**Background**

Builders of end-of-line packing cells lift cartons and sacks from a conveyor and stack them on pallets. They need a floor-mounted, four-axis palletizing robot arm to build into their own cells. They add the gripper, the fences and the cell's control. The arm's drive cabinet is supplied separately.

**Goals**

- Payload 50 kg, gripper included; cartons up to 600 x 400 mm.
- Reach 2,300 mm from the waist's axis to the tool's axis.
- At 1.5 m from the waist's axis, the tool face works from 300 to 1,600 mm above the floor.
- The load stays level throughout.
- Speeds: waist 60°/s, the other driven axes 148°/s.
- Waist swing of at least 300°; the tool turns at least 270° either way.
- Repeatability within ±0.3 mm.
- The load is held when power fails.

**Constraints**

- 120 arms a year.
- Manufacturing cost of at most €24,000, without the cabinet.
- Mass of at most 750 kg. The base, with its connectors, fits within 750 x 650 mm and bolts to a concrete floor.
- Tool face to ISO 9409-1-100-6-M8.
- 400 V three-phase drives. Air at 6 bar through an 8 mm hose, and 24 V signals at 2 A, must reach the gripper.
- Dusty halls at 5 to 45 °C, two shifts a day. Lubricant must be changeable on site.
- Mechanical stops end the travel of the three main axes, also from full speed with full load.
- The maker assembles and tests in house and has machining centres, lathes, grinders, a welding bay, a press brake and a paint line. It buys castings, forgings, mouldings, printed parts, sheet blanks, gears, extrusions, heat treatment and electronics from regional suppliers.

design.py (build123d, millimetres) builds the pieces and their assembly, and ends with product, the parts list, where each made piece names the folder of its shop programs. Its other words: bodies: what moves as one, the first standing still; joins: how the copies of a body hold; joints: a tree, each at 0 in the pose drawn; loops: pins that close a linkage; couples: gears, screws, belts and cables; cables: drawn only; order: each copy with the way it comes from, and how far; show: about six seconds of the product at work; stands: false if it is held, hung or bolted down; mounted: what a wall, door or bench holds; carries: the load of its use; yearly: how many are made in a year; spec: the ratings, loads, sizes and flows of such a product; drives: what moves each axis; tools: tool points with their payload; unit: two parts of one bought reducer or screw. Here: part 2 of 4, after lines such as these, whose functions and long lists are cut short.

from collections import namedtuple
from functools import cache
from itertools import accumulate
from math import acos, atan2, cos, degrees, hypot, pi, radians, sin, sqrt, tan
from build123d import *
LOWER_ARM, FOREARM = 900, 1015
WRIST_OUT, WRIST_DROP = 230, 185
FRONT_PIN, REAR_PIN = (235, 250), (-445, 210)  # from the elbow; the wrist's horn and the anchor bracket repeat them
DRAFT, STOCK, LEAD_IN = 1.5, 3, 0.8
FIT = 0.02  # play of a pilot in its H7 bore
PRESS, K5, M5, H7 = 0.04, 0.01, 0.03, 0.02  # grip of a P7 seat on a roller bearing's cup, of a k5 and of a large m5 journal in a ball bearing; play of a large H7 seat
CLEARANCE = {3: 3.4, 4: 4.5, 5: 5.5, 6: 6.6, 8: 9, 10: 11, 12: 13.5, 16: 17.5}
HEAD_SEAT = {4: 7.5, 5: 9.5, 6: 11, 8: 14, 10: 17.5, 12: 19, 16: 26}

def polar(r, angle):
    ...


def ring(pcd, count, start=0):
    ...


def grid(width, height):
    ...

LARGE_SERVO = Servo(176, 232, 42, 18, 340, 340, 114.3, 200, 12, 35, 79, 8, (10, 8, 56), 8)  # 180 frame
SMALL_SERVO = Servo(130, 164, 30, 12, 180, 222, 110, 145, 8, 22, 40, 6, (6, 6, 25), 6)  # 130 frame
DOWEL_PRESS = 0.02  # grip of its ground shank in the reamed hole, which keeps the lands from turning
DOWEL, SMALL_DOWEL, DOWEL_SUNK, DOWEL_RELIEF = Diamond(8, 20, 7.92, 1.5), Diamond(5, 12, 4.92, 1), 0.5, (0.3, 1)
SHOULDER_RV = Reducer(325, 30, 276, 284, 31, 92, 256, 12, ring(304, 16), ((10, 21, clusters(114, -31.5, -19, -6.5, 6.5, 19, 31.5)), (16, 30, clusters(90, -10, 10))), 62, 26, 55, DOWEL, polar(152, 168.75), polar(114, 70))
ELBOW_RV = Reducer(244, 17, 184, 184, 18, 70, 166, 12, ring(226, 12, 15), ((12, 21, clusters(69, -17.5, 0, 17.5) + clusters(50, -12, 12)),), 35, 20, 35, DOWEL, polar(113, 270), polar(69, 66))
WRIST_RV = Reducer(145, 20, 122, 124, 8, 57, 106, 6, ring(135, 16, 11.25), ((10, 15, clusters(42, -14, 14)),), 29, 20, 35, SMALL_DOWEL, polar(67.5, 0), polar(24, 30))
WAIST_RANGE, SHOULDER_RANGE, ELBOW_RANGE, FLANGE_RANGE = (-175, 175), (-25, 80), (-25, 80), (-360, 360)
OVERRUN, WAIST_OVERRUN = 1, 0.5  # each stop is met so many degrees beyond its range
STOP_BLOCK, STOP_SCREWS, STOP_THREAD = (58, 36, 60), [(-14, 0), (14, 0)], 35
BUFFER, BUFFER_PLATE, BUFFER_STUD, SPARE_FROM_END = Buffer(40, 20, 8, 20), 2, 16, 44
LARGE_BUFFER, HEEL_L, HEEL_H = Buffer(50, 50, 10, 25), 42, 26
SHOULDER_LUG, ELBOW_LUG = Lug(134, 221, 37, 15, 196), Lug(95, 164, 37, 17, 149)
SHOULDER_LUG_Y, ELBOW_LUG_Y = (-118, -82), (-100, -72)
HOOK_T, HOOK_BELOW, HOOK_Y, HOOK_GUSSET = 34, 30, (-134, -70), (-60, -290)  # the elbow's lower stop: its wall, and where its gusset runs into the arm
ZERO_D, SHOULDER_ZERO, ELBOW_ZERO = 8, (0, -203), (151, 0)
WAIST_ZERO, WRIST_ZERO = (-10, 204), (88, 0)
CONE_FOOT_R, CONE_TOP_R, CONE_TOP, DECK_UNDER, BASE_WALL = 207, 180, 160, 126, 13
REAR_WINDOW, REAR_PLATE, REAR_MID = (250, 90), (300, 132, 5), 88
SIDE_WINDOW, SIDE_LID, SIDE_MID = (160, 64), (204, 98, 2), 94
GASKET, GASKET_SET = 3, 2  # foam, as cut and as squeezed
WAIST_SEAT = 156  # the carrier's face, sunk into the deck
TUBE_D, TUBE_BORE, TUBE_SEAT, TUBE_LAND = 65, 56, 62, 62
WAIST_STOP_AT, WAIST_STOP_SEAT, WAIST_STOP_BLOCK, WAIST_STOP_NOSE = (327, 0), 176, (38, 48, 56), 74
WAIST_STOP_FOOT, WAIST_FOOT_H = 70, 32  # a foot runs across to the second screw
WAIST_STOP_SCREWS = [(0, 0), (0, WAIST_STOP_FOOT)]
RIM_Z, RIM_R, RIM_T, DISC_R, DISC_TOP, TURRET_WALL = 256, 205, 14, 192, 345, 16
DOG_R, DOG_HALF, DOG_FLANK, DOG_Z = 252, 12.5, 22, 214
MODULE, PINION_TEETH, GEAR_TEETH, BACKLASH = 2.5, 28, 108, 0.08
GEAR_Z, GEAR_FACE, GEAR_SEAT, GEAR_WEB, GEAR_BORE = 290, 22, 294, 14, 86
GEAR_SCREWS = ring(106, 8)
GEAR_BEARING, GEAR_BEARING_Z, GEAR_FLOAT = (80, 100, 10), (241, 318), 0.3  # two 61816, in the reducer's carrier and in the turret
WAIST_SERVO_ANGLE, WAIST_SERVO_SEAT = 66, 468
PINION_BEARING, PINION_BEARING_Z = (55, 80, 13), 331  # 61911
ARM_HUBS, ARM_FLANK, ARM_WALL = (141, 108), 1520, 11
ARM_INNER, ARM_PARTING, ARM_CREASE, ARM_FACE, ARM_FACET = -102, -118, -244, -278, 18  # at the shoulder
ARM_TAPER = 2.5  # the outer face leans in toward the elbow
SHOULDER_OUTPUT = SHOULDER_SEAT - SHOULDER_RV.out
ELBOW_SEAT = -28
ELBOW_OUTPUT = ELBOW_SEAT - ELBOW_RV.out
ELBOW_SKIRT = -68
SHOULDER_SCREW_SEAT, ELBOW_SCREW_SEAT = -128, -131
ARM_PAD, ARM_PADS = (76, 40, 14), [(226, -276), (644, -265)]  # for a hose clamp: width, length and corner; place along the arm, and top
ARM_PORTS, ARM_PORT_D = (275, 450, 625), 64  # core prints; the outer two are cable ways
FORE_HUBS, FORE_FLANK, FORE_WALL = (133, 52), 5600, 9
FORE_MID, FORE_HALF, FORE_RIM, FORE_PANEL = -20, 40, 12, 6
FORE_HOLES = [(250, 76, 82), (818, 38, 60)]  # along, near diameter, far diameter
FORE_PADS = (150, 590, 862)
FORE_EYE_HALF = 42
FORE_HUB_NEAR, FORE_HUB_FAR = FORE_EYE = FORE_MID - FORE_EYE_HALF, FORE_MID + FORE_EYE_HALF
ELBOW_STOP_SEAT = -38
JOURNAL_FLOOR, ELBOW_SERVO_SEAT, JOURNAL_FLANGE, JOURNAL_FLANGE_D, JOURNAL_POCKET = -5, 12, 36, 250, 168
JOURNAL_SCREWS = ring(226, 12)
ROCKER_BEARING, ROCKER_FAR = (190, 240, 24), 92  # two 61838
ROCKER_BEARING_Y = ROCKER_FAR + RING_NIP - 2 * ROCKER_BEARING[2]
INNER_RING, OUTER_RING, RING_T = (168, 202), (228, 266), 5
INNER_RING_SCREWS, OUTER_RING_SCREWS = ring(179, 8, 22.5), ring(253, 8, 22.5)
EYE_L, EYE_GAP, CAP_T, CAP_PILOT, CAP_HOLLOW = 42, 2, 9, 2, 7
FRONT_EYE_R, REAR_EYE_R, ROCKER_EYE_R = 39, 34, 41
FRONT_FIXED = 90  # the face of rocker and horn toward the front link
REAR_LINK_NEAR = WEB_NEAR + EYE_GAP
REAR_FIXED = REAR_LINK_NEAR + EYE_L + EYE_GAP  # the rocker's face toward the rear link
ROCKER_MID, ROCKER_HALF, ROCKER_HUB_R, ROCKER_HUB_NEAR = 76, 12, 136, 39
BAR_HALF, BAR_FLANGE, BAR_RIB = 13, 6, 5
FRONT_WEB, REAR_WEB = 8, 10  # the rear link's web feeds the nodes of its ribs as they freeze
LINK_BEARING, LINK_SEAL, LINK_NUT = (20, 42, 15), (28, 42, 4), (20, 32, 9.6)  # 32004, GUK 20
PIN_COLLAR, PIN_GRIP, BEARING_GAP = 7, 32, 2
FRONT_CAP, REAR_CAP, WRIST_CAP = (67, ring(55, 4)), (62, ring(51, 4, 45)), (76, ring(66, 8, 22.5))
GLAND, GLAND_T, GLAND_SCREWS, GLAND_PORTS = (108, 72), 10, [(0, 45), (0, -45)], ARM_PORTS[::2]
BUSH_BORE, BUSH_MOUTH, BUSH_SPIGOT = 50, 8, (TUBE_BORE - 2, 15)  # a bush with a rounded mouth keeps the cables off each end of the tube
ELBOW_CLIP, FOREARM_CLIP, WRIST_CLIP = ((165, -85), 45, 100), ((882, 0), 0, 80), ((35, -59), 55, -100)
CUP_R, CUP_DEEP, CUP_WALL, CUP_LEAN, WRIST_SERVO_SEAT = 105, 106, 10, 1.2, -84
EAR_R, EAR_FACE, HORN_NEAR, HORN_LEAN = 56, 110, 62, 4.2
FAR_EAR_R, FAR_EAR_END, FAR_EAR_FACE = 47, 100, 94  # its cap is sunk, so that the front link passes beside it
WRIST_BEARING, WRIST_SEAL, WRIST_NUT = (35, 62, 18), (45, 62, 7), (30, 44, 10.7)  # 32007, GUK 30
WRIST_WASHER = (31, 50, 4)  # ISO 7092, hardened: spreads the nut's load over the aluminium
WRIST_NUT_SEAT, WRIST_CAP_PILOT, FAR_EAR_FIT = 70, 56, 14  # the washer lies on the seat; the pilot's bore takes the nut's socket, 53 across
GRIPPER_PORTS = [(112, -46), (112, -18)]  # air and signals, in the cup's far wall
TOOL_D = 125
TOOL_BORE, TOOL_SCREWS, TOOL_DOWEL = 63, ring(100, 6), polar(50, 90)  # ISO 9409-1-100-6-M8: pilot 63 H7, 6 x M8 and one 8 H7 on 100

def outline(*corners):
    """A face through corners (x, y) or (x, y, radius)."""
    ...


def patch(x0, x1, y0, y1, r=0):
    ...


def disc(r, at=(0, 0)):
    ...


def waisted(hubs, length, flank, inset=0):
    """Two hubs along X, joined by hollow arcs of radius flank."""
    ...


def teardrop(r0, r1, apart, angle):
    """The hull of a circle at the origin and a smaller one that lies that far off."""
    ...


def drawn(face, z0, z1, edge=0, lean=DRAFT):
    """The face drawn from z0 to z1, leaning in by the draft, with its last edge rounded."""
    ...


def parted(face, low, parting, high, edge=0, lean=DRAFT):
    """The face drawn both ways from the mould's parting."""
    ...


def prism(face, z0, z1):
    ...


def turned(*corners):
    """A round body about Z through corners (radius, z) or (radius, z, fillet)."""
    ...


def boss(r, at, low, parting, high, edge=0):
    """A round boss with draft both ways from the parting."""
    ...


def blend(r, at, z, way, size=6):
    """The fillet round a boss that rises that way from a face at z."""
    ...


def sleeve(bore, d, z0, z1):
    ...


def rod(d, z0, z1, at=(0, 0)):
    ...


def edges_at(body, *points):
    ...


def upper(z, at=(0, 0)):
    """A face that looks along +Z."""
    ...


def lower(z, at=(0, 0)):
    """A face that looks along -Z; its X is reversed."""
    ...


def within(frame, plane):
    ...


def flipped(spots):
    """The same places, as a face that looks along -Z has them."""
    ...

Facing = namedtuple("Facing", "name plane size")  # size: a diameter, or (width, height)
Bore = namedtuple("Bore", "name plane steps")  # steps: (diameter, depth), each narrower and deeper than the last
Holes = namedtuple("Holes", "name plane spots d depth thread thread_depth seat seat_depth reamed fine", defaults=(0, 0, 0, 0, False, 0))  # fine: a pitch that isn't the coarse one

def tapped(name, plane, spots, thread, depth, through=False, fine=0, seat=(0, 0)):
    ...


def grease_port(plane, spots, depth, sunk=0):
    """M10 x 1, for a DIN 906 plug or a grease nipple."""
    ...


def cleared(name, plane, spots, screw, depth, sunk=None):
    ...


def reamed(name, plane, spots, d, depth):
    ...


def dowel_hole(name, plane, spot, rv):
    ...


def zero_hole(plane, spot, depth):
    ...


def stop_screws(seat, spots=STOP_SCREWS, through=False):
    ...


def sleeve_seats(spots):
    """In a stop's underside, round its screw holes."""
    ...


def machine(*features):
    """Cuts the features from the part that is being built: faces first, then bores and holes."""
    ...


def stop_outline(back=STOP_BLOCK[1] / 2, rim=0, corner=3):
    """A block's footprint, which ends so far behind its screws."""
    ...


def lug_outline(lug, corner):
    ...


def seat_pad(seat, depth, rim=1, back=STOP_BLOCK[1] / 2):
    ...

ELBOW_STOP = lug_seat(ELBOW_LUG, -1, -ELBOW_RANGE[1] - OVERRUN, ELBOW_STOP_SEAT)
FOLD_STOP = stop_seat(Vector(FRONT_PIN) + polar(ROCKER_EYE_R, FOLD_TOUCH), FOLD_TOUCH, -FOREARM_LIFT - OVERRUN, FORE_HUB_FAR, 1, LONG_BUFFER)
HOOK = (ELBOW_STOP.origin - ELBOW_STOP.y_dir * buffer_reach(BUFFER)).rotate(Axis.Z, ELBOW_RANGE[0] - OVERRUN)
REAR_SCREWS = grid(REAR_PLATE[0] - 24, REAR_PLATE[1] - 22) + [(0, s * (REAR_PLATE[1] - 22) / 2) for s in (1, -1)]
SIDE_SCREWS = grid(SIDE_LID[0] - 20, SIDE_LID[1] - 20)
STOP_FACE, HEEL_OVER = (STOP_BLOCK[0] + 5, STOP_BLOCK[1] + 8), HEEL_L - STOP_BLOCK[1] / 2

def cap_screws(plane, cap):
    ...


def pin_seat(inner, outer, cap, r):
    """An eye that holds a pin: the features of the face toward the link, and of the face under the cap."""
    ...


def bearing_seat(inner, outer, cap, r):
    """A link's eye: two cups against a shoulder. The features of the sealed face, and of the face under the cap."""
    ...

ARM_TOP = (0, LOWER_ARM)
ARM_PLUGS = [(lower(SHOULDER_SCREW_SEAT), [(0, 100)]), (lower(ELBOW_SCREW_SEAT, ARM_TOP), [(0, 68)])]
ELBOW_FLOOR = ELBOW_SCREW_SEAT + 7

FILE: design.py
def arm_beam(wall=0):
    """The waisted, faceted beam, with both ends cut on a slant."""
    lean = tan(radians(DRAFT)) * (ARM_PARTING - ARM_CREASE)
    levels = [(ARM_INNER - wall, 10, 0), (ARM_PARTING - wall / 3, 0, 0), (ARM_CREASE + wall / 4, lean, ARM_TAPER), (ARM_FACE + wall, ARM_FACET, ARM_TAPER)]
    sections = [Pos(0, 0, z) * Rot(tilt, 0, 0) * waisted(ARM_HUBS, LOWER_ARM, ARM_FLANK, inset + wall).rotate(Axis.Z, 90) for z, inset, tilt in levels]
    low, high = -ARM_HUBS[0] - 10, LOWER_ARM + ARM_HUBS[1] + 10
    slants = outline((low, 0), (low, -126 + wall), (208, ARM_FACE - 13 + wall), (LOWER_ARM - 278, ARM_FACE - 13 + wall), (LOWER_ARM + 58, ELBOW_FLOOR + wall, 80), (high, ELBOW_FLOOR + wall), (high, 0))
    with BuildPart() as beam:
        loft(sections, ruled=True)
        if not wall:
            fillet([e for e in beam.edges() if all(sections[2].distance_to(e @ t) < 0.01 for t in (0, 0.5, 1))], 40)
            fillet([e for face in beam.faces().filter_by(GeomType.PLANE) for e in face.edges()], 6)
        extrude(Plane.YZ * slants, amount=200, both=True, mode=Mode.INTERSECT)
    return beam.part


def kidney(reach, spread, inner):
    with BuildSketch() as pad:
        Circle(reach)
        Circle(inner, mode=Mode.SUBTRACT)
        add(outline((0, 0), polar(2 * reach, -spread), polar(2 * reach, spread)), mode=Mode.INTERSECT)
        fillet([corner for corner in pad.vertices() if abs(corner.Y) > 1], 9)
    return pad.face()


def fan(reach, spread, inner):
    """A pad on which each head of a cluster of five screws has a whole seat."""
    rim = [(*polar(reach, a * spread), 9) for a in (-1, -0.35, 0.35, 1)]
    return outline(*rim, (*polar(inner + 14, spread), 9), (*polar(inner, spread / 2), 12), (*polar(inner, -spread / 2), 12), (*polar(inner + 14, -spread), 9))


def screw_pads(pad, floor, seat):
    """Three raised pads under a reducer's output screws."""
    return [drawn(pad.rotate(Axis.Z, angle), floor + 1, seat - 2, lean=12) for angle in (30, 150, 270)]


def arm_pad(y, inset=0):
    width, length, corner = ARM_PAD
    return patch(inset - width / 2, width / 2 - inset, y + inset - length / 2, y + length / 2 - inset, corner - inset)


def elbow_hook():
    """The wall that the forearm's weight drives its buffer against. A gusset beside the block's path ties the wall's foot back to the arm."""
    back, foot = HOOK.X - HOOK_T, HOOK.Y - HOOK_BELOW
    spine = [(-100, 30), (back - 5, -95, 60)]
    wall = outline(*spine, (back, foot, 8), (HOOK.X, foot, 4), (HOOK.X, -88, 20), (-80, -55))
    gusset = outline(*spine, (back, foot - 4, 20), HOOK_GUSSET, (-88, -60))
    with BuildPart() as hook:
        add([drawn(wall, ARM_PARTING, HOOK_Y[1], 2, 1), drawn(gusset, ARM_PARTING, ARM_INNER - 1), drawn(gusset, ARM_PARTING, HOOK_Y[0], lean=20)])
    return hook.part


@cache
def arm_outside():
    shoulder_floor = SHOULDER_SCREW_SEAT + 6
    with BuildPart() as arm:
        add(arm_beam())
        add(boss(ARM_HUBS[0] - 1.5, (0, 0), ARM_PARTING, ARM_PARTING, SHOULDER_OUTPUT + 4 + STOCK))
        add(boss(ARM_HUBS[1] - 1.5, ARM_TOP, ARM_PARTING, ARM_PARTING, ELBOW_SKIRT + STOCK))
        add(drawn(disc(ELBOW_RV.carrier / 2 - STOCK, ARM_TOP), ELBOW_SKIRT + STOCK + 1, ELBOW_OUTPUT + STOCK), mode=Mode.SUBTRACT)
        # Open recesses for the output screws
        add(drawn(teardrop(132, 98, 58, 90), ARM_FACE - 2, shoulder_floor, 3), mode=Mode.SUBTRACT)
        add(drawn(teardrop(92, 58, 92, 270).moved(Location(ARM_TOP)), ARM_FACE - 2, ELBOW_FLOOR + 5, 3), mode=Mode.SUBTRACT)
        add(drawn(disc(94, ARM_TOP), ELBOW_FLOOR + 8, ELBOW_FLOOR, lean=6))
        add(screw_pads(kidney(135, 38, 72), shoulder_floor, SHOULDER_SCREW_SEAT))
        add([pad.moved(Location(ARM_TOP)) for pad in screw_pads(fan(86, 28, 34), ELBOW_FLOOR, ELBOW_SCREW_SEAT)])
        for (plane, spots), floor in zip(ARM_PLUGS, (shoulder_floor, ELBOW_FLOOR)):
            add(drawn(disc(12, (0, plane.origin.Y + spots[0][1])), floor + 1, plane.origin.Z, lean=10))
        # Flats on the shoulder's hub for the vise
        add([parted(patch(x - 6, x + 6, -24, 24), ARM_PARTING - 58, ARM_PARTING, ARM_PARTING + 3) for x in (3 - ARM_HUBS[0], ARM_HUBS[0] - 3)])
        # Stop lugs and hook, and the two pads for a hose clamp
        add(drawn(lug_outline(SHOULDER_LUG, 12).rotate(Axis.Z, -90), *SHOULDER_LUG_Y, 2))
        add(prism(lug_outline(ELBOW_LUG, 3).moved(Location(ARM_TOP)), *ELBOW_LUG_Y))
        add(elbow_hook().moved(Location(ARM_TOP)))
        add([drawn(arm_pad(y), top + 22, top, 2, 6) for y, top in ARM_PADS])
    return arm.part


@cache
def arm_room():
    with BuildPart() as room:
        add(arm_beam(ARM_WALL))
        add(prism(patch(-150, 150, 172, LOWER_ARM - 165), ARM_FACE, 0), mode=Mode.INTERSECT)
        add([drawn(disc(ARM_PORT_D / 2 + 1, (0, y)), ARM_INNER - 25, ARM_INNER + 45) for y in ARM_PORTS])
        # Both pads are cored from inside, so that the wall stays even
        add([drawn(arm_pad(y, ARM_WALL - 3), top + 30, top + ARM_WALL - 1, 3, 6) for y, top in ARM_PADS])
    return room.part


ARM_BACK = [
    Facing("elbow skirt", upper(ELBOW_SKIRT, ARM_TOP), 2 * ARM_HUBS[1] + 4),
    Facing("shoulder hub", upper(SHOULDER_OUTPUT + 4), 2 * ARM_HUBS[0] + 4),
    Bore("shoulder pilot", upper(SHOULDER_OUTPUT + 4), [(SHOULDER_RV.carrier + H7, 4)]),
    Bore("elbow pilot", upper(ELBOW_SKIRT, ARM_TOP), [(ELBOW_RV.nose + 4, ELBOW_SKIRT - ELBOW_OUTPUT - 4), (ELBOW_RV.carrier + H7, ELBOW_SKIRT - ELBOW_OUTPUT)]),
    Bore("grease way", upper(ELBOW_OUTPUT, (0, LOWER_ARM + 60)), [(26, 3)]),  # from the port to a planet gear's pocket
    dowel_hole("shoulder dowel", upper(SHOULDER_OUTPUT), *flipped([SHOULDER_RV.carrier_dowel]), SHOULDER_RV),
    dowel_hole("elbow dowel", upper(ELBOW_OUTPUT, ARM_TOP), *flipped([ELBOW_RV.carrier_dowel]), ELBOW_RV),
]
ARM_FRONT = [
    *[cleared("shoulder screws", lower(SHOULDER_SCREW_SEAT - 2), spots, thread, SHOULDER_OUTPUT - SHOULDER_SCREW_SEAT + 2, sunk=2) for thread, _, spots in SHOULDER_RV.taps],
    cleared("elbow screws", lower(ELBOW_SCREW_SEAT - 2, ARM_TOP), ELBOW_RV.taps[0][2], 12, ELBOW_OUTPUT - ELBOW_SCREW_SEAT + 2, sunk=2),
    *[grease_port(plane, spots, output - plane.origin.Z + 1) for (plane, spots), output in zip(ARM_PLUGS, (SHOULDER_OUTPUT, ELBOW_OUTPUT))],
]
ARM_GLANDS = tapped("gland screws", upper(ARM_INNER), [(x, port + y) for port in GLAND_PORTS for x, y in GLAND_SCREWS], 5, ARM_WALL, through=True)
# The zero holes are reamed from the pilots' side; the pin enters from the other
ZERO_LUGS = [(SHOULDER_ZERO, SHOULDER_LUG_Y), ((ELBOW_ZERO[0], LOWER_ARM + ELBOW_ZERO[1]), ELBOW_LUG_Y)]
ARM_ZEROS = [zero_hole(upper(far_y, spot), (0, 0), far_y - near_y + 2) for spot, (near_y, far_y) in ZERO_LUGS]
ARM_ZERO_MOUTHS = [zero_hole(lower(near_y, spot), (0, 0), 1) for spot, (near_y, _) in ZERO_LUGS]


def make_lower_arm():
    with BuildPart() as arm:
        add(arm_outside())
        add(arm_room(), mode=Mode.SUBTRACT)
        machine(*ARM_BACK, *ARM_FRONT, ARM_GLANDS, *ARM_ZEROS)
        machine(*ARM_ZERO_MOUTHS)
    return arm.part


# ================================================================ Forearm (origin on the elbow's axis)
FORE_END = (FOREARM, 0)


def forearm_panel(inset, clear):
    """The side's area between its rims and clear of both hubs."""
    with BuildSketch() as panel:
        add(waisted(FORE_HUBS, FOREARM, FORE_FLANK, inset))
        add([disc(FORE_HUBS[0] + clear), disc(FORE_HUBS[1] + clear, FORE_END)], mode=Mode.SUBTRACT)
        fillet(panel.vertices(), 7)
    return panel.face()


def forearm_top(x):
    return waisted(FORE_HUBS, FOREARM, FORE_FLANK).outer_wire().intersect(Axis((x, 0, 0), (0, 1, 0))).vertices().sort_by(Axis.Y)[-1].Y


def fold_rib():
    x, y = FOLD_STOP.origin.X, FOLD_STOP.origin.Y
    return patch(x - 16, x + 16, 4 - forearm_top(x), y)


@cache
def forearm_outside():
    near, far = FORE_MID - FORE_HALF, FORE_MID + FORE_HALF
    with BuildPart() as fore:
        add(parted(waisted(FORE_HUBS, FOREARM, FORE_FLANK, 1.5), near + 1, FORE_MID, far - 1, 3))
        add(boss(FORE_HUBS[0] + 1, (0, 0), FORE_HUB_NEAR - STOCK, FORE_MID, FORE_HUB_FAR + STOCK))
        add(boss(FORE_HUBS[1] + 1, FORE_END, FORE_EYE[0] - STOCK, FORE_MID, FORE_EYE[1] + STOCK))
        for face, way in ((near, 1), (far, -1)):
            add(drawn(forearm_panel(FORE_RIM, 7), face, face + way * FORE_PANEL, 2, 10), mode=Mode.SUBTRACT)
        # Pads for hose clamps along the top
        for x in FORE_PADS:
            rear, front = forearm_top(x - 17), forearm_top(x + 17)
            add(parted(outline((x - 19, rear - 6), (x + 19, front - 6), (x + 16, front + 3, 2), (x - 16, rear + 3, 2)), FORE_MID - 27, FORE_MID, FORE_MID + 27))
        # Seats of the elbow's stop block, and of the one for the rocker, with a rib down to the rim
        add(parted(outline((-6, -122), (4, -187, 6), (-38, -208, 6), (-104, -140, 12), (-104, -70)), ELBOW_STOP_SEAT + 3, FORE_MID, far - 1, 2))
        add(seat_pad(ELBOW_STOP, 5))
        add(seat_pad(FOLD_STOP, FORE_PANEL + 3, 5))
        add(drawn(fold_rib(), far - FORE_PANEL - 1, far - 2, lean=10))
    return fore.part


@cache
def forearm_rooms():
    half = FORE_HALF - FORE_PANEL - FORE_WALL + 1
    with BuildPart() as room:
        add(parted(forearm_panel(FORE_WALL + 2, 4), FORE_MID - half, FORE_MID, FORE_MID + half, 4))
        # A boss for the threads of the rocker's stop block, tied to the bottom wall
        add(FOLD_STOP.location * drawn(patch(-32, 32, -17, 17, 12), -FORE_PANEL - 4, -STOP_THREAD, 3, 3), mode=Mode.SUBTRACT)
        add(drawn(fold_rib(), FORE_MID + half + 1, FORE_MID + half - 12, lean=10), mode=Mode.SUBTRACT)
        add([drawn(disc(d / 2 + 0.75, (x, 0)), FORE_MID, FORE_MID + way * 80) for x, *sizes in FORE_HOLES for d, way in zip(sizes, (-1, 1))])
    recess, spigot = ELBOW_RV.flange / 2 - 3, ELBOW_RV.spigot / 2 - STOCK
    hub = turned((0, FORE_HUB_NEAR - 30), (recess - 2, FORE_HUB_NEAR - 30), (recess, ELBOW_SEAT - STOCK), (spigot, ELBOW_SEAT - STOCK), (spigot - 2, FORE_HUB_FAR + 30), (0, FORE_HUB_FAR + 30))
    return room.part, hub, boss(23, FORE_END, FORE_MID - 80, FORE_MID, FORE_MID + 80)


WRIST_CUP_DEPTH = WRIST_SEAL[2] + WRIST_BEARING[2]
FORE_NEAR = [
    Facing("hub", lower(FORE_HUB_NEAR), 2 * FORE_HUBS[0] + 6),
    Facing("eye", lower(FORE_EYE[0], FORE_END), 2 * FORE_HUBS[1] + 8),
    Facing("stop seat", ELBOW_STOP, STOP_FACE),
    Bore("reducer seat", lower(FORE_HUB_NEAR), [(ELBOW_RV.flange + 2, ELBOW_SEAT - FORE_HUB_NEAR), (ELBOW_RV.spigot + H7, FORE_HUB_FAR - FORE_HUB_NEAR + STOCK + 1)]),
    Bore("cup and seal seat", lower(FORE_EYE[0], FORE_END), [(WRIST_BEARING[1] - PRESS, WRIST_CUP_DEPTH), (WRIST_BEARING[1] - 8, 2 * FORE_EYE_HALF - WRIST_CUP_DEPTH + 1)]),
    tapped("case screws", lower(ELBOW_SEAT), ELBOW_RV.screws, ELBOW_RV.screw, 21),
    dowel_hole("case dowel", lower(ELBOW_SEAT), ELBOW_RV.case_dowel, ELBOW_RV),
    stop_screws(ELBOW_STOP),
]
FORE_ZERO = zero_hole(lower(FORE_MID - FORE_HALF + FORE_PANEL), *flipped([ELBOW_ZERO]), FORE_WALL + 3)
FORE_FIXTURE = Holes("fixture screws", lower(FORE_MID - FORE_HALF), flipped([(FOREARM - 72, 0), (-82, -134)]), 8, 2 * FORE_HALF)
FORE_FAR_PANEL = FORE_MID + FORE_HALF - FORE_PANEL
FORE_CLIPS = tapped("clip studs", upper(FORE_FAR_PANEL), [ELBOW_CLIP[0], FOREARM_CLIP[0]], 8, FORE_WALL, through=True)
# It opens between the reducer and the journal
FORE_GREASE = grease_port(Plane((-FORE_HUBS[0] - 1, 0, JOURNAL_FLOOR - 2.5), x_dir=(0, 1, 0), z_dir=(-1, 0, 0)), [(0, 0)], FORE_HUBS[0] - ELBOW_RV.spigot / 2 + 2)
FORE_FAR = [
    Facing("hub", upper(FORE_HUB_FAR), 2 * FORE_HUBS[0] + 6),
    Facing("eye", upper(FORE_EYE[1], FORE_END), 2 * FORE_HUBS[1] + 8),
    Facing("stop seat", FOLD_STOP, 84),
    Bore("cup and seal seat", upper(FORE_EYE[1], FORE_END), [(WRIST_BEARING[1] - PRESS, WRIST_CUP_DEPTH)]),
    Bore("journal's seat", upper(FORE_HUB_FAR), [(ELBOW_RV.spigot + H7, 2)]),
    tapped("journal screws", upper(FORE_HUB_FAR), JOURNAL_SCREWS, 8, 17),
    stop_screws(FOLD_STOP, through=True),
]


def make_forearm():
    with BuildPart() as fore:
        add(forearm_outside())
        add(forearm_rooms(), mode=Mode.SUBTRACT)
        machine(*FORE_NEAR, *FORE_FAR, FORE_ZERO, FORE_FIXTURE, FORE_CLIPS, FORE_GREASE)
    return fore.part

# ================================================================ Rocker (origin on the elbow's axis)
@cache
def rocker_casting():
    near, far = ROCKER_MID - ROCKER_HALF, ROCKER_MID + ROCKER_HALF
    frame = outline((0, -20), (100, 30, 30), (170, 125, 400), (258, 224, 12), (238, 278, 12), (-95, 345, 1150), (-455, 242, 12), (-456, 173, 12), (-300, 142, 240), (-150, -18, 20))
    window = outline((140, 236, 40), (-50, 266, 800), (-252, 230, 36), (-246, 158, 40), (-130, 84, 16), (0, 40), (78, 106, 18), (134, 178, 30))
    with BuildPart() as rocker:
        add(parted(frame, near, ROCKER_MID, far, 4))
        with BuildPart(mode=Mode.SUBTRACT):
            add([drawn(window, z, ROCKER_MID, lean=6) for z in (near - 1, far + 1)])
        plate = rocker.part
        for r, at, low, high in ((ROCKER_HUB_R, (0, 0), ROCKER_HUB_NEAR, ROCKER_FAR), (ROCKER_EYE_R, FRONT_PIN, FRONT_FIXED - EYE_L, FRONT_FIXED), (ROCKER_EYE_R, REAR_PIN, REAR_FIXED, ROCKER_FAR)):
            add(boss(r, at, low - STOCK, ROCKER_MID, high + STOCK))
            add(blend(r - 0.6, at, near, -1, 8) & prism(plate.faces().sort_by(Axis.Z)[0].moved(Pos(0, 0, -near)), 0, ROCKER_MID))
        hole = OUTER_RING[0] / 2 - STOCK
        add(turned((0, 0), (hole, 0), (hole - 2, ROCKER_MID), (hole, 120), (0, 120)), mode=Mode.SUBTRACT)
    return rocker.part


ROCKER_FRONT_PIVOT = pin_seat(upper(FRONT_FIXED, FRONT_PIN), lower(FRONT_FIXED - EYE_L, FRONT_PIN), FRONT_CAP, FRONT_EYE_R)
ROCKER_REAR_PIVOT = pin_seat(lower(REAR_FIXED, REAR_PIN), upper(ROCKER_FAR, REAR_PIN), REAR_CAP, FRONT_EYE_R)
ROCKER_BACK = [
    Facing("hub", upper(ROCKER_FAR), 2 * ROCKER_HUB_R + 6), *ROCKER_FRONT_PIVOT[0], *ROCKER_REAR_PIVOT[1],
    Bore("bearing seat", upper(ROCKER_FAR), [(ROCKER_BEARING[1] + H7, ROCKER_FAR - ROCKER_BEARING_Y), (OUTER_RING[0], ROCKER_FAR - ROCKER_HUB_NEAR + STOCK + 1)]),
    tapped("ring screws", upper(ROCKER_FAR), OUTER_RING_SCREWS, 5, 13),
]
ROCKER_FRONT = [Facing("hub", lower(ROCKER_HUB_NEAR), 2 * ROCKER_HUB_R + 6), *ROCKER_REAR_PIVOT[0], *ROCKER_FRONT_PIVOT[1]]
ROCKER_FIXTURE = Holes("fixture screws", upper(ROCKER_MID + ROCKER_HALF), [(128, 98), (-146, 62)], 8, 2 * ROCKER_HALF + 1)


def make_rocker():
    with BuildPart() as rocker:
        add(rocker_casting())
        machine(*ROCKER_BACK, *ROCKER_FRONT, ROCKER_FIXTURE)
    return rocker.part


# ================================================================ Links (origin in the eye at the rocker or the bracket, Z = 0 on the bar's middle)
def link_casting(panel, web, ribs, eyes, r, low, across):
    """An I-section with ribs between its flanges, and an eye at each end."""
    ease = 2  # the pockets are laid out that much smaller, then grown, which rounds their corners
    with BuildSketch() as pockets:
        add(panel(BAR_FLANGE + ease))
        add([disc(r + 5 + ease, eye) for eye in eyes], mode=Mode.SUBTRACT)
        for a, b in (pair for run in ribs for pair in zip(run, run[1:])):
            with Locations((Vector(a) + Vector(b)) / 2):
                SlotCenterToCenter((Vector(b) - Vector(a)).length, BAR_RIB + 2 * ease, rotation=degrees(atan2(b[1] - a[1], b[0] - a[0])), mode=Mode.SUBTRACT)
    cells = [Face(f.outer_wire().offset_2d(ease)) for f in pockets.faces() if f.area > 40]
    with BuildPart() as link:
        add(parted(panel(0), -BAR_HALF, 0, BAR_HALF, 2))
        add([boss(r, eye, low - STOCK, 0, low + EYE_L + STOCK) for eye in eyes])
        # Flats on the eyes for the vise
        add([parted(patch(-r - 0.6, r + 0.6, -10, 10).rotate(Axis.Z, across).moved(Location(eye)), low - 2, 0, low + EYE_L + 2) for eye in eyes])
        add([drawn(cell, side * (BAR_HALF + 0.5), side * web / 2, lean=4) for cell in cells for side in (1, -1)], mode=Mode.SUBTRACT)
    return link.part


FRONT_LINK_LOW, REAR_LINK_LOW = -27, -17  # the front link's bar lies outboard, beside the wrist's far wall
FRONT_LINK_MID, REAR_LINK_MID = FRONT_FIXED + EYE_GAP - FRONT_LINK_LOW, REAR_LINK_NEAR - REAR_LINK_LOW


@cache
def front_link_casting():
    ends, flank, rib_pitch = (34, 34), 8800, 49
    zigzag = [(FOREARM / 2 + (k - 5.5) * rib_pitch - 15, (17, -17)[k % 2 == 0]) for k in range(12)]
    return link_casting(lambda inset: waisted(ends, FOREARM, flank, inset), FRONT_WEB, [zigzag], [(0, 0), FORE_END], FRONT_EYE_R, FRONT_LINK_LOW, 90)


@cache
def rear_link_casting():
    def bowed(inset):
        return outline((18 - inset, 16 - inset), (-22 + inset, -14 + inset), (-284 + inset * 1.1, 256, 230 - inset), (-22 + inset, LOWER_ARM + 4), (20 - inset, LOWER_ARM - 10), (-190 - inset * 1.1, 262, 165 + inset))
    upper_ribs = [(-34, 862), (0, 800), (-58, 782), (-34, 706), (-97, 682), (-90, 552), (-162, 526), (-122, 455), (-203, 424), (-160, 348), (-245, 314), (-166, 250), (-222, 176), (-118, 180), (-146, 92), (-50, 96), (-58, 22)]
    crossing = [(-168, 310), (-250, 246), (-152, 212)]
    return link_casting(bowed, REAR_WEB, [upper_ribs, crossing], [(0, 0), ARM_TOP], REAR_EYE_R, REAR_LINK_LOW, 0)


FRONT_LINK_EYES = [bearing_seat(lower(FRONT_LINK_LOW, eye), upper(FRONT_LINK_LOW + EYE_L, eye), FRONT_CAP, FRONT_EYE_R) for eye in ((0, 0), FORE_END)]
REAR_LINK_EYES = [
    bearing_seat(lower(REAR_LINK_LOW), upper(REAR_LINK_LOW + EYE_L), REAR_CAP, REAR_EYE_R),
    bearing_seat(upper(REAR_LINK_LOW + EYE_L, ARM_TOP), lower(REAR_LINK_LOW, ARM_TOP), REAR_CAP, REAR_EYE_R),
]


def make_front_link():
    with BuildPart() as link:
        add(front_link_casting())
        machine(*(feature for eye in FRONT_LINK_EYES for side in eye for feature in side))
    return link.part


def make_rear_link():
    with BuildPart() as link:
        add(rear_link_casting())
        machine(*(feature for eye in REAR_LINK_EYES for side in eye for feature in side))
    return link.part


# ================================================================ Wrist housing (origin on the wrist pivot)
# Its casting is solution-treated, quenched and aged to T6 before it is cut
UPRIGHT = Plane((WRIST_OUT, 0, 0), x_dir=(1, 0, 0), z_dir=(0, 1, 0))  # axis 4, at the height of the cup's rim
CHEEK = HORN_NEAR - 1  # the inside of the far wall, under the pivot
FORK = (FORE_EYE[0] - 2 * EYE_GAP, FORE_EYE[1] + EYE_GAP)  # the near cheek stays as cast; the far one has a pad for the spacer


def cup(inset, low, high):
    """The cup's round nose and flat sides, leaning in above and below its rim."""
    r = CUP_R - inset
    plan = Face(Wire([Edge.make_three_point_arc((0, -r), (r, 0), (0, r)), Edge.make_line((0, r), (-330, r)), Edge.make_line((-330, r), (-330, -r)), Edge.make_line((-330, -r), (0, -r))]))
    return UPRIGHT.location * drawn(plan, 0, low, lean=CUP_LEAN).fuse(drawn(plan, 0, high, lean=HORN_LEAN))


CUP_FRONT, CUP_RIM, RIM_ROUND = WRIST_OUT + CUP_R, -1, 3


@cache
def wrist_outside():
    """Cup and horn, still solid, with the keel's edge rounded."""
    under, nose = -CUP_DEEP - STOCK, CUP_FRONT + 20
    with BuildPart() as wrist:
        add(prism(outline((nose, under), (108, under, 14), (-18, -50), (-30, 0), (25, 40), (120, CUP_RIM, 50), (nose, CUP_RIM)), -CUP_R - 5, CUP_R + 5))
        add(prism(outline((-20, -10), (-4, 38), (208, 264), (266, 264), (304, 150, 400), (nose, -10)), HORN_NEAR, CUP_R + 5))
        add(cup(0, under - 5, 320), mode=Mode.INTERSECT)
        fillet(edges_at(wrist, (CUP_FRONT, under, 0)), 7)
    return wrist.part


@cache
def wrist_casting():
    under, nose = -CUP_DEEP - STOCK, CUP_FRONT + 20
    with BuildPart() as wrist:
        add(wrist_outside())
        with BuildPart(mode=Mode.SUBTRACT):
            floor = WRIST_SERVO_SEAT + STOCK
            add(prism(outline((nose, floor), (130, floor, 30), (60, -60), (60, -100), (-70, -100), (-70, 200), (nose, 200)), -CUP_R, CHEEK))
            add(prism(outline((nose, floor), (130, floor, 30), (60, -60), (30, 20), (52, 72, 10), (208, 238), (266, 230), (292, 140, 300), (nose, -30)), HORN_NEAR - 2, CUP_R))
            add(cup(CUP_WALL, under, 320), mode=Mode.INTERSECT)
        # Both edges of the rim, and those of the horn's back
        fillet(edges_at(wrist, (CUP_FRONT, CUP_RIM, 0), (CUP_FRONT - CUP_WALL, CUP_RIM, 0), (100, 150, HORN_NEAR), (100, 150, 95), (130, 156, HORN_NEAR)), RIM_ROUND)
        add(turned((0, -EAR_FACE - STOCK), (EAR_R, -EAR_FACE - STOCK), (EAR_R, FORK[0], 3), (0, FORK[0])))
        add(turned((0, FORK[1] - STOCK), (21, FORK[1] - STOCK), (21, FORK[1] + 2), (FAR_EAR_R - 1, FORK[1] + 2, 3), (FAR_EAR_R, FAR_EAR_END, 2), (0, FAR_EAR_END)))
        add(rod(2 * FRONT_EYE_R, FRONT_FIXED - EYE_L - STOCK, FRONT_FIXED + STOCK, FRONT_PIN))
        add(turned((44, -EAR_FACE - 10), (51, -EAR_FACE - 10), (50.5, -EAR_FACE + 5, 2), (44.5, -EAR_FACE + 5, 2)), mode=Mode.SUBTRACT)
        add(UPRIGHT.location * rod(SMALL_SERVO.pilot - 2 * STOCK, under - 1, 0), mode=Mode.SUBTRACT)
        add([rod(WRIST_SEAL[0] - 2 * STOCK, -EAR_FACE - 10, 0), rod(WRIST_BEARING[0] - 2 * STOCK, 0, EAR_FACE + 10)], mode=Mode.SUBTRACT)
    return wrist.part


HORN_PIVOT = pin_seat(upper(FRONT_FIXED, FRONT_PIN), lower(FRONT_FIXED - EYE_L, FRONT_PIN), FRONT_CAP, FRONT_EYE_R)
CUP_UNDER, CUP_FLOOR = within(UPRIGHT, lower(-CUP_DEEP)), within(UPRIGHT, upper(WRIST_SERVO_SEAT))
WRIST_NEAR = [
    Facing("ear", lower(-EAR_FACE), 2 * EAR_R + 6), Facing("spacer's pad", lower(FORK[1]), 44), *HORN_PIVOT[1],
    Bore("pin seat", lower(-EAR_FACE), [(WRIST_CAP_PILOT, 4), (WRIST_SEAL[0], EAR_FACE + FORK[0] + STOCK + 1)]),
    cap_screws(lower(-EAR_FACE), WRIST_CAP),
]
WRIST_FAR = [
    *HORN_PIVOT[0],
    Bore("pin seat", upper(CUP_R), [(WRIST_CAP[0] + 6, CUP_R - FAR_EAR_FACE), (WRIST_CAP_PILOT, CUP_R - WRIST_NUT_SEAT), (WRIST_BEARING[0] + 2, CUP_R - FORK[1] - FAR_EAR_FIT)]),
    cap_screws(upper(FAR_EAR_FACE), WRIST_CAP),
]
# In the far wall
WRIST_PORTS = tapped("gripper ports", upper(CUP_R + 1), GRIPPER_PORTS, 12, CUP_WALL + 2, through=True, fine=1.5, seat=(HEAD_SEAT[12], 3))
WRIST_GREASE = grease_port(upper(CUP_R), [(WRIST_OUT, (WRIST_SERVO_SEAT - CUP_DEEP) / 2)], CUP_R - SMALL_SERVO.pilot / 2 + 1, sunk=3)
WRIST_CLIP_HOLE = tapped("clip stud", upper(CUP_R), WRIST_CLIP[:1], 8, CUP_R - CHEEK, through=True, seat=(14, 30))
WRIST_UNDER = [
    Facing("underside", within(CUP_UNDER, upper(0, (15, 0))), (260, 230)),
    Bore("reducer spigot", CUP_UNDER, [(WRIST_RV.spigot + H7, WRIST_RV.spigot_l + 4), (SMALL_SERVO.pilot + H7, CUP_DEEP + WRIST_SERVO_SEAT + STOCK + 1)]),
    tapped("case screws", CUP_UNDER, WRIST_RV.screws, WRIST_RV.screw, CUP_DEEP + WRIST_SERVO_SEAT, through=True),  # over three diameters of thread in the aluminium
    dowel_hole("case dowel", CUP_UNDER, WRIST_RV.case_dowel, WRIST_RV), zero_hole(CUP_UNDER, WRIST_ZERO, 12),
    tapped("servo screws", CUP_UNDER, ring(SMALL_SERVO.pcd, 4, 45), SMALL_SERVO.screw, CUP_DEEP + WRIST_SERVO_SEAT, through=True),
]
WRIST_TOP = [Facing("servo seat", CUP_FLOOR, SMALL_SERVO.corner + 14), Bore("servo pilot", CUP_FLOOR, [(SMALL_SERVO.pilot + H7, 1)])]


def make_wrist_housing():
    with BuildPart() as wrist:
        add(wrist_casting())
        machine(*WRIST_NEAR, *WRIST_FAR, *WRIST_UNDER, *WRIST_TOP, WRIST_PORTS, WRIST_GREASE, WRIST_CLIP_HOLE)
        add(rod(WRIST_BEARING[0], FORK[1] - 1, EAR_FACE), mode=Mode.SUBTRACT)
    return wrist.part


# ================================================================ Turned pieces, about Z
# Each has its outside and its bore as lists of (radius, z), from the top face down.
def chamfered(*steps):
    """An outside from steps (diameter, top, bottom), with a lead-in on every edge that stands out."""
    wall = []
    for k, (d, top, bottom) in enumerate(steps):
        r, above, below = d / 2, steps[k - 1][0] if k else 0, steps[k + 1][0] if k + 1 < len(steps) else 0
        up, down = (rise if rise < LEAD_IN + 0.3 else LEAD_IN for rise in ((d - above) / 2, (d - below) / 2))
        wall += [(r - up, top), (r, top - up)] if up > 0.1 else [(r, top)]
        wall += [(r, bottom + down), (r - down, bottom)] if down > 0.1 else [(r, bottom)]
    return [p for k, p in enumerate(wall) if not k or hypot(p[0] - wall[k - 1][0], p[1] - wall[k - 1][1]) > 1e-6]


def bored(*steps):
    """A bore from steps (diameter, top, bottom), with a lead-in on every edge that stands out."""
    return [(500 - r, z) for r, z in chamfered(*[(1000 - d, top, bottom) for d, top, bottom in steps])]


def spun(outside, bore=None):
    bore = bore or [(0, outside[0][1]), (0, outside[-1][1])]
    with BuildPart() as piece:
        with BuildSketch(Plane.XZ):
            add(outline(*outside, *bore[::-1]))
        revolve(axis=Axis.Z)
    return piece.part


# Diamond pins: z = 0 between shank and head; the head points along +Z, and its lands along Y
def diamond_profile(size):
    half, (deep, wide) = size.length / 2, DOWEL_RELIEF
    return chamfered((size.head, half, wide), (size.head - 2 * deep, wide, 0), (size.d + DOWEL_PRESS, 0, -half))


def diamond_flats(size):
    """The rhombus that leaves two lands of the head's round."""
    slope = tan(radians(30))
    waist = size.land / 2 + size.head / 2 * slope
    return outline((waist, 0), (0, waist / slope), (-waist, 0), (0, -waist / slope))


def diamond_pin(size):
    with BuildPart() as pin:
        add(spun(diamond_profile(size)))
        extrude(disc(size.d) - diamond_flats(size), amount=size.length / 2, dir=(0, 0, 1), mode=Mode.SUBTRACT)
    return pin.part


# Link pin: z = 0 on the face of the eye that holds it. M20 x 1 at both ends
PIN_NUT_SEAT = PIN_COLLAR + 2 * LINK_BEARING[2] + BEARING_GAP
PIN_TOP, PIN_BOTTOM, PIN_PRESS, PIN_RELIEF = PIN_NUT_SEAT + 11, -PIN_GRIP - 11.5, 0.04, (18.4, 2)
PIN_JOURNAL = LINK_BEARING[0] - 0.02  # the cones slide, so that the nut can set them
PIN_THREADS = [(PIN_TOP, PIN_NUT_SEAT - 1), (PIN_BOTTOM, 1 - PIN_GRIP)]
LINK_PIN = chamfered(
    (20, PIN_TOP, PIN_NUT_SEAT - 1), (PIN_RELIEF[0], PIN_NUT_SEAT - 1, PIN_NUT_SEAT - 3), (PIN_JOURNAL, PIN_NUT_SEAT - 3, PIN_COLLAR), (LINK_SEAL[0], PIN_COLLAR, 0),
    (20 + PIN_PRESS, 0, 3 - PIN_GRIP), (PIN_RELIEF[0], 3 - PIN_GRIP, 1 - PIN_GRIP), (20, 1 - PIN_GRIP, PIN_BOTTOM))


def make_link_pin():
    return spun(LINK_PIN)


# Wrist pin: z is the product's y. Its head is pressed into the near ear; its nut, M30 x 1.5, clamps cones, sleeve and spacer to the far ear
WRIST_CONES = (FORE_EYE[0] + WRIST_SEAL[2], FORE_EYE[1] - WRIST_SEAL[2])
WRIST_PIN_THREAD, WRIST_PIN_HEAD = (WRIST_NUT_SEAT + WRIST_WASHER[2] + 13, WRIST_NUT_SEAT - 1), WRIST_SEAL[0] + 0.05
WRIST_PIN = chamfered(
    (WRIST_NUT[0], *WRIST_PIN_THREAD), (27.6, WRIST_NUT_SEAT - 1, WRIST_NUT_SEAT - 4), (WRIST_BEARING[0] - 0.02, WRIST_NUT_SEAT - 4, WRIST_CONES[0]), (WRIST_PIN_HEAD, WRIST_CONES[0], 5 - EAR_FACE))
WRIST_PIN_PULLER = tapped("puller's thread", lower(WRIST_PIN[-1][1]), [(0, 0)], 12, 20)
SPACER_L = FORK[1] - WRIST_CONES[1]
SPACER = chamfered((WRIST_SEAL[0], SPACER_L, 0)), bored((WRIST_BEARING[0] + 0.05, SPACER_L, 0))
# The sleeve between the cones is ground to the length that sets their preload; its belly keeps it in line until the pin comes
SLEEVE_L = WRIST_CONES[1] - WRIST_CONES[0] - 2 * WRIST_BEARING[2]
SLEEVE = chamfered((43, SLEEVE_L, SLEEVE_L - 4), (WRIST_BEARING[1] - 9, SLEEVE_L - 4, 4), (43, 4, 0)), bored((WRIST_BEARING[0] + 0.2, SLEEVE_L, 0))


def make_wrist_pin():
    with BuildPart() as pin:
        add(spun(WRIST_PIN))
        machine(WRIST_PIN_PULLER)
    return pin.part


def make_wrist_spacer():
    return spun(*SPACER)


def make_wrist_sleeve():
    return spun(*SLEEVE)


def cap_profiles(cap, pilot):
    """z = 0 on the eye's face; the hollow clears the pin's nut."""
    return chamfered((cap[0], CAP_T, 0), (pilot - 0.1, 0, -CAP_PILOT)), [(0, CAP_T), (0, CAP_HOLLOW), (pilot / 2 - 3, CAP_HOLLOW), (pilot / 2 - 3, -CAP_PILOT)]


def cap_holes(cap):
    return cleared("screws", upper(CAP_T), cap[1], 4, CAP_T, sunk=4.5)


def cap(size, pilot):
    with BuildPart() as piece:
        add(spun(*cap_profiles(size, pilot)))
        machine(cap_holes(size))
    return piece.part


def make_front_cap():
    return cap(FRONT_CAP, LINK_BEARING[1])


def make_rear_cap():
    return cap(REAR_CAP, LINK_BEARING[1])


def make_wrist_cap():
    return cap(WRIST_CAP, WRIST_CAP_PILOT)


# Rocker journal, which is also the elbow servo's adapter: z is the product's y
JOURNAL_END, JOURNAL_GROOVE, JOURNAL_RING = ROCKER_FAR, (179.2, 14, 10), (179, 3)
JOURNAL = (
    chamfered((ROCKER_BEARING[0] + M5, JOURNAL_END, ROCKER_BEARING_Y), (INNER_RING[1], ROCKER_BEARING_Y, JOURNAL_FLANGE), (JOURNAL_FLANGE_D, JOURNAL_FLANGE, FORE_HUB_FAR), (ELBOW_RV.spigot - FIT, FORE_HUB_FAR, JOURNAL_FLOOR)),
    bored((JOURNAL_POCKET, JOURNAL_END, ELBOW_SERVO_SEAT), (SMALL_SERVO.pilot, ELBOW_SERVO_SEAT, JOURNAL_FLOOR)))
JOURNAL_FAR = [cleared("flange screws", upper(JOURNAL_FLANGE), JOURNAL_SCREWS, 8, JOURNAL_FLANGE - FORE_HUB_FAR, sunk=8), tapped("ring screws", upper(JOURNAL_END), INNER_RING_SCREWS, 5, 13)]
JOURNAL_SERVO = tapped("servo screws", upper(ELBOW_SERVO_SEAT), ring(SMALL_SERVO.pcd, 4, 45), 8, 10)  # blind: grease lies behind


def make_rocker_journal():
    with BuildPart() as journal:
        add(spun(*JOURNAL))
        add(sleeve(JOURNAL_GROOVE[0], ELBOW_RV.spigot + 2, JOURNAL_GROOVE[2], JOURNAL_GROOVE[1]), mode=Mode.SUBTRACT)
        machine(*JOURNAL_FAR, JOURNAL_SERVO)
    return journal.part


# Tool flange: z = 0 on the reducer's output face, +z toward the tool
TOOL_FACE = WRIST_DROP - CUP_DEEP - WRIST_RV.out
TOOL_BACK, TOOL_BORE_DEEP = -2, 8
TOOL_COLLAR, TOOL_RIM = 118, -6  # a collar carries the pilot on up the reducer's carrier
TOOL_FLANGE = chamfered((TOOL_D, TOOL_FACE, TOOL_BACK), (TOOL_COLLAR, TOOL_BACK, TOOL_RIM))
TOOL_RECESSES = [(TOOL_BORE, TOOL_BORE_DEEP)], [(WRIST_RV.carrier, -TOOL_RIM)]
TOOL_HOLES = [
    cleared("reducer screws", upper(TOOL_FACE), WRIST_RV.taps[0][2], 10, TOOL_FACE, sunk=11),
    tapped("tool screws", upper(TOOL_FACE), TOOL_SCREWS, 8, 14),
    reamed("tool dowel", upper(TOOL_FACE), [TOOL_DOWEL], 8, 12),
    grease_port(upper(TOOL_FACE - TOOL_BORE_DEEP), [(0, 20)], TOOL_FACE - TOOL_BORE_DEEP + 1),
    reamed("carrier dowel", upper(TOOL_FACE - TOOL_BORE_DEEP), [WRIST_RV.carrier_dowel], WRIST_RV.dowel[0], TOOL_FACE - TOOL_BORE_DEEP + 2),
]


def make_tool_flange():
    with BuildPart() as flange:
        add(spun(TOOL_FLANGE))
        machine(Bore("tool pilot", upper(TOOL_FACE), TOOL_RECESSES[0]), Bore("carrier pilot", lower(TOOL_RIM), TOOL_RECESSES[1]), *TOOL_HOLES)
    return flange.part


# Cable tube of the waist, at its height above the floor
TUBE_TOP, TUBE_LAND_Z, TUBE_FOOT = DISC_TOP - 2, GEAR_BEARING_Z[1] - 4, DECK_UNDER + 2
CABLE_TUBE = chamfered((TUBE_LAND, TUBE_TOP, TUBE_LAND_Z), (TUBE_D, TUBE_LAND_Z, WAIST_SEAT), (TUBE_SEAT + 0.06, WAIST_SEAT, TUBE_FOOT)), bored((TUBE_BORE, TUBE_TOP, TUBE_FOOT))


def make_cable_tube():
    return spun(*CABLE_TUBE)


# ---------------------------------------------------------------- The waist's first stage, at its height above the floor
def tooth_gaps(teeth, z0, z1):
    """The gaps of an involute spur gear of 20 degrees; a tooth points along +X."""
    pitch = MODULE * teeth / 2
    base, root, tip = pitch * cos(radians(20)), pitch - 1.25 * MODULE, pitch + MODULE + 0.5

    def half_gap(r):
        a = acos(min(base / r, 1))
        return degrees((pi * MODULE / 2 + BACKLASH) / (2 * pitch) + tan(a) - a - tan(radians(20)) + radians(20))

    start = max(base + 0.15, root + 0.95)
    radii = [start + (tip - start) * k / 4 for k in range(5)]
    left, right = ([Vector(polar(r, s * half_gap(r))) for r in radii] for s in (1, -1))
    foot = half_gap(start) - degrees(0.76 / root)
    sides = [Edge.make_spline(left), Edge.make_line(left[-1], right[-1]), Edge.make_spline(right[::-1])]
    bends = [Edge.make_three_point_arc(polar(start, s * half_gap(start)), polar(root + 0.28, s * (foot + degrees(0.45 / root))), polar(root, s * foot)) for s in (-1, 1)]
    gap = prism(Face(Wire([*sides, bends[0], Edge.make_line(polar(root, -foot), polar(root, foot)), bends[1]])), z0, z1)
    return [gap.rotate(Axis.Z, 360 * (k + 0.5) / teeth) for k in range(teeth)]


GEAR_D, PINION_D = MODULE * (GEAR_TEETH + 2), MODULE * (PINION_TEETH + 2)
GEAR_RECESS = GEAR_D - 40
CENTRE_GEAR = (
    [(GEAR_D / 2, GEAR_Z + GEAR_FACE), (GEAR_D / 2, GEAR_Z)],
    bored((GEAR_RECESS, GEAR_Z + GEAR_FACE, GEAR_SEAT + GEAR_WEB), (GEAR_BORE, GEAR_SEAT + GEAR_WEB, GEAR_SEAT), (GEAR_RECESS, GEAR_SEAT, GEAR_Z)))
GEAR_HOLES = [cleared("screws", upper(GEAR_SEAT + GEAR_WEB), GEAR_SCREWS, 6, GEAR_WEB)]
PINION_TOP, PINION_STEP, PINION_HUB, PINION_ROOM = WAIST_SERVO_SEAT - LARGE_SERVO.shoulder, WAIST_SERVO_SEAT - LARGE_SERVO.shaft_l - 2, 54, 44
PINION_TEETH_Z, PINION_SEAT = (GEAR_Z - 2, GEAR_Z + GEAR_FACE + 2), (PINION_BEARING_Z, PINION_BEARING_Z + PINION_BEARING[2] + 2)
PINION = (
    chamfered((PINION_HUB, PINION_TOP, PINION_SEAT[1]), (PINION_BEARING[0] + K5, *PINION_SEAT[::-1]), (PINION_BEARING[0] + 6, PINION_SEAT[0], PINION_TEETH_Z[1]))[:-2]
    + [(PINION_BEARING[0] / 2 + 3, PINION_TEETH_Z[1]), (PINION_D / 2, PINION_TEETH_Z[1]), (PINION_D / 2, PINION_TEETH_Z[0])],
    bored((LARGE_SERVO.shaft + 0.02, PINION_TOP, PINION_STEP), (PINION_ROOM, PINION_STEP, PINION_TEETH_Z[0])))
KEYWAY_TO = LARGE_SERVO.shaft / 2 + 3.3  # DIN 6885


def make_centre_gear():
    with BuildPart() as gear:
        add(spun(*CENTRE_GEAR))
        machine(*GEAR_HOLES)
        add(tooth_gaps(GEAR_TEETH, GEAR_Z - 1, GEAR_Z + GEAR_FACE + 1), mode=Mode.SUBTRACT)
    return gear.part


def make_waist_pinion():
    with BuildPart() as pinion:
        add(spun(*PINION))
        add(prism(patch(0, KEYWAY_TO, -LARGE_SERVO.key[0] / 2, LARGE_SERVO.key[0] / 2), PINION_STEP - 1, PINION_TOP + 1), mode=Mode.SUBTRACT)
        add(tooth_gaps(PINION_TEETH, PINION_TEETH_Z[0] - 1, PINION_TEETH_Z[1] + 1), mode=Mode.SUBTRACT)
    return pinion.part


# ================================================================ Milled pieces
# Stop block: a buffer screws into either flank, z = 0 on its seat
STOP_TOP, STOP_UNDER = cleared("screws", upper(STOP_BLOCK[2]), STOP_SCREWS, 12, STOP_BLOCK[2], sunk=12), sleeve_seats(STOP_SCREWS)
STOP_FLANK = Plane((0, STOP_BLOCK[1] / 2, STOP_BLOCK[2]), x_dir=(0, 0, -1), z_dir=(0, 1, 0))
STOP_SIDE = tapped("buffer studs", STOP_FLANK, [(BUFFER.from_end, 0), (SPARE_FROM_END, 0)], BUFFER.thread, STOP_BLOCK[1], through=True)
SHOULDER_STOP_SIDE = tapped("buffer stud", STOP_FLANK, [(LARGE_BUFFER.from_end, 0)], LARGE_BUFFER.thread, BUFFER_STUD + 3)


def make_stop_block():
    with BuildPart() as block:
        extrude(stop_outline(), amount=STOP_BLOCK[2])
        machine(STOP_TOP, STOP_UNDER, STOP_SIDE)
    return block.part


def make_shoulder_stop():
    """The heel is low enough for the lower arm to pass over it"""
    with BuildPart() as block:
        extrude(stop_outline(HEEL_L), amount=STOP_BLOCK[2])
        add(prism(patch(-STOP_BLOCK[0], STOP_BLOCK[0], -HEEL_L - 1, -STOP_BLOCK[1] / 2), HEEL_H, STOP_BLOCK[2]), mode=Mode.SUBTRACT)
        machine(STOP_TOP, STOP_UNDER, SHOULDER_STOP_SIDE)
    return block.part


# Waist stop: the turret's dog lands flat on either flank of its nose, a long wedge that is stressed evenly. It bears the drive's peak torque without a set;
# in a crash it bends at about 50 kN, before its screws or the dog give, and the stop is renewed
def nose_half(x):
    short = radians(180 - WAIST_RANGE[1] - WAIST_OVERRUN)
    return (WAIST_STOP_AT[0] + x) * tan(short) - DOG_HALF / cos(short)


STOP_BACK, NOSE_TIP, WAIST_STOP_H = WAIST_STOP_BLOCK[0] / 2, -WAIST_STOP_BLOCK[0] / 2 - WAIST_STOP_NOSE, WAIST_STOP_BLOCK[2]


def waist_stop_outline(foot):
    """foot: how far it runs on across."""
    half = WAIST_STOP_BLOCK[1] / 2
    nose = [(-STOP_BACK, nose_half(-STOP_BACK), 10), (NOSE_TIP, nose_half(NOSE_TIP), 2)]
    return outline((STOP_BACK, half + foot, 4), (-STOP_BACK, half + foot, 2), *nose, *[(x, -y, r) for x, y, r in nose[::-1]], (-STOP_BACK, -half, 2), (STOP_BACK, -half, 4))


WAIST_STOP_TOP = cleared("screw", upper(WAIST_STOP_H), WAIST_STOP_SCREWS[:1], 12, WAIST_STOP_H, sunk=9)
WAIST_FOOT_TOP, WAIST_STOP_UNDER = cleared("foot's screw", upper(WAIST_FOOT_H), WAIST_STOP_SCREWS[1:], 12, WAIST_FOOT_H), sleeve_seats(WAIST_STOP_SCREWS)


def make_waist_stop():
    with BuildPart() as stop:
        extrude(waist_stop_outline(0), amount=WAIST_STOP_H)
        extrude(waist_stop_outline(WAIST_STOP_FOOT), amount=WAIST_FOOT_H)
        machine(WAIST_STOP_TOP, WAIST_FOOT_TOP, WAIST_STOP_UNDER)
    return stop.part


# ================================================================ Printed pieces
def gland_flange():
    with BuildSketch() as flange:
        SlotOverall(*GLAND, rotation=90)
        with Locations(GLAND_SCREWS):
            Circle(CLEARANCE[5] / 2, mode=Mode.SUBTRACT)
    return flange.face()


def make_cable_bush():
    """z = 0 under its flange; the spigot reaches into the cable tube, and is free in it."""
    d, length = BUSH_SPIGOT
    with BuildPart() as bush:
        extrude(gland_flange(), amount=GLAND_T)
        add(rod(d, -length, 0))
        add(rod(BUSH_BORE, -length, GLAND_T), mode=Mode.SUBTRACT)
        for z, r in ((GLAND_T, BUSH_MOUTH), (-length, 1)):
            fillet(edges_at(bush, (0, BUSH_BORE / 2, z)), r)
    return bush.part


# ================================================================ Laser-cut pieces
# Each: thickness, outside (a diameter, or width, height, corner radius), round holes (x, y, d), windows (x, y, width, height, corner radius)
Blank = namedtuple("Blank", "t outside holes windows", defaults=((),))
SOCKET_X, SOCKET_WINDOW, SOCKET_SCREWS = (-70, 45), (86, 35), grid(103, 32)  # Han 16 B bulkhead housings
AIR_AT = (112, 32)
BOARD, BOARD_CORNER, BOARD_SCREWS, BOARD_HOLE, BOARD_PLUG, STANDOFF = (110, 52, 1.6), 2, grid(100, 42), 3.2, (40, 0), 8
HOLDER_AT = 5  # the cell holder's plus pin
HOLDER_PEGS = [(HOLDER_AT - 2.75, -6), (HOLDER_AT - 49.2, 6)]


def holes_for(spots, d):
    return [(x, y, d) for x, y in spots]


SOCKET_TAPS = [(x + u, v) for x in SOCKET_X for u, v in SOCKET_SCREWS]

CONNECTOR_PLATE = Blank(REAR_PLATE[2], (*REAR_PLATE[:2], 8), holes_for(REAR_SCREWS, CLEARANCE[5]), [(x, 0, *SOCKET_WINDOW, 3) for x in SOCKET_X])
CONNECTOR_TAPS = [tapped(name, upper(REAR_PLATE[2]), spots, d, REAR_PLATE[2], through=True, fine=fine) for name, spots, d, fine in (("socket screws", SOCKET_TAPS, 4, 0), ("air union", [AIR_AT], 12, 1.5))]
CONNECTOR_GASKET = Blank(GASKET, (*REAR_PLATE[:2], 8), holes_for(REAR_SCREWS, CLEARANCE[5]), [(0, 0, *REAR_WINDOW, 12)])
BATTERY_LID = Blank(SIDE_LID[2], (*SIDE_LID[:2], 8), holes_for(SIDE_SCREWS, CLEARANCE[5]))
LID_STANDOFFS = [Holes("stand-offs", upper(SIDE_LID[2]), BOARD_SCREWS, 4.2, SIDE_LID[2] + 1)]
BATTERY_GASKET = Blank(GASKET, (*SIDE_LID[:2], 8), holes_for(SIDE_SCREWS, CLEARANCE[5]), [(0, 0, *SIDE_WINDOW, 10)])
PINION_WASHER = Blank(8, PINION_ROOM - 2, [(0, 0, CLEARANCE[LARGE_SERVO.end_tap])])
INNER_CLAMP, OUTER_CLAMP = (Blank(RING_T, outside, [(0, 0, bore)]) for bore, outside in (INNER_RING, OUTER_RING))
INNER_CLAMP_HOLES, OUTER_CLAMP_HOLES = (cleared("screws", upper(RING_T), spots, 5, RING_T) for spots in (INNER_RING_SCREWS, OUTER_RING_SCREWS))


def flat(blank, *features):
    with BuildPart() as piece:
        with BuildSketch():
            RectangleRounded(*blank.outside) if isinstance(blank.outside, tuple) else Circle(blank.outside / 2)
            for x, y, d in blank.holes:
                with Locations((x, y)):
                    Circle(d / 2, mode=Mode.SUBTRACT)
            for x, y, *size in blank.windows:
                with Locations((x, y)):
                    RectangleRounded(*size, mode=Mode.SUBTRACT)
        extrude(amount=blank.t)
        machine(*features)
    return piece.part


def make_connector_plate():
    return flat(CONNECTOR_PLATE, *CONNECTOR_TAPS)


def make_connector_gasket():
    return flat(CONNECTOR_GASKET)
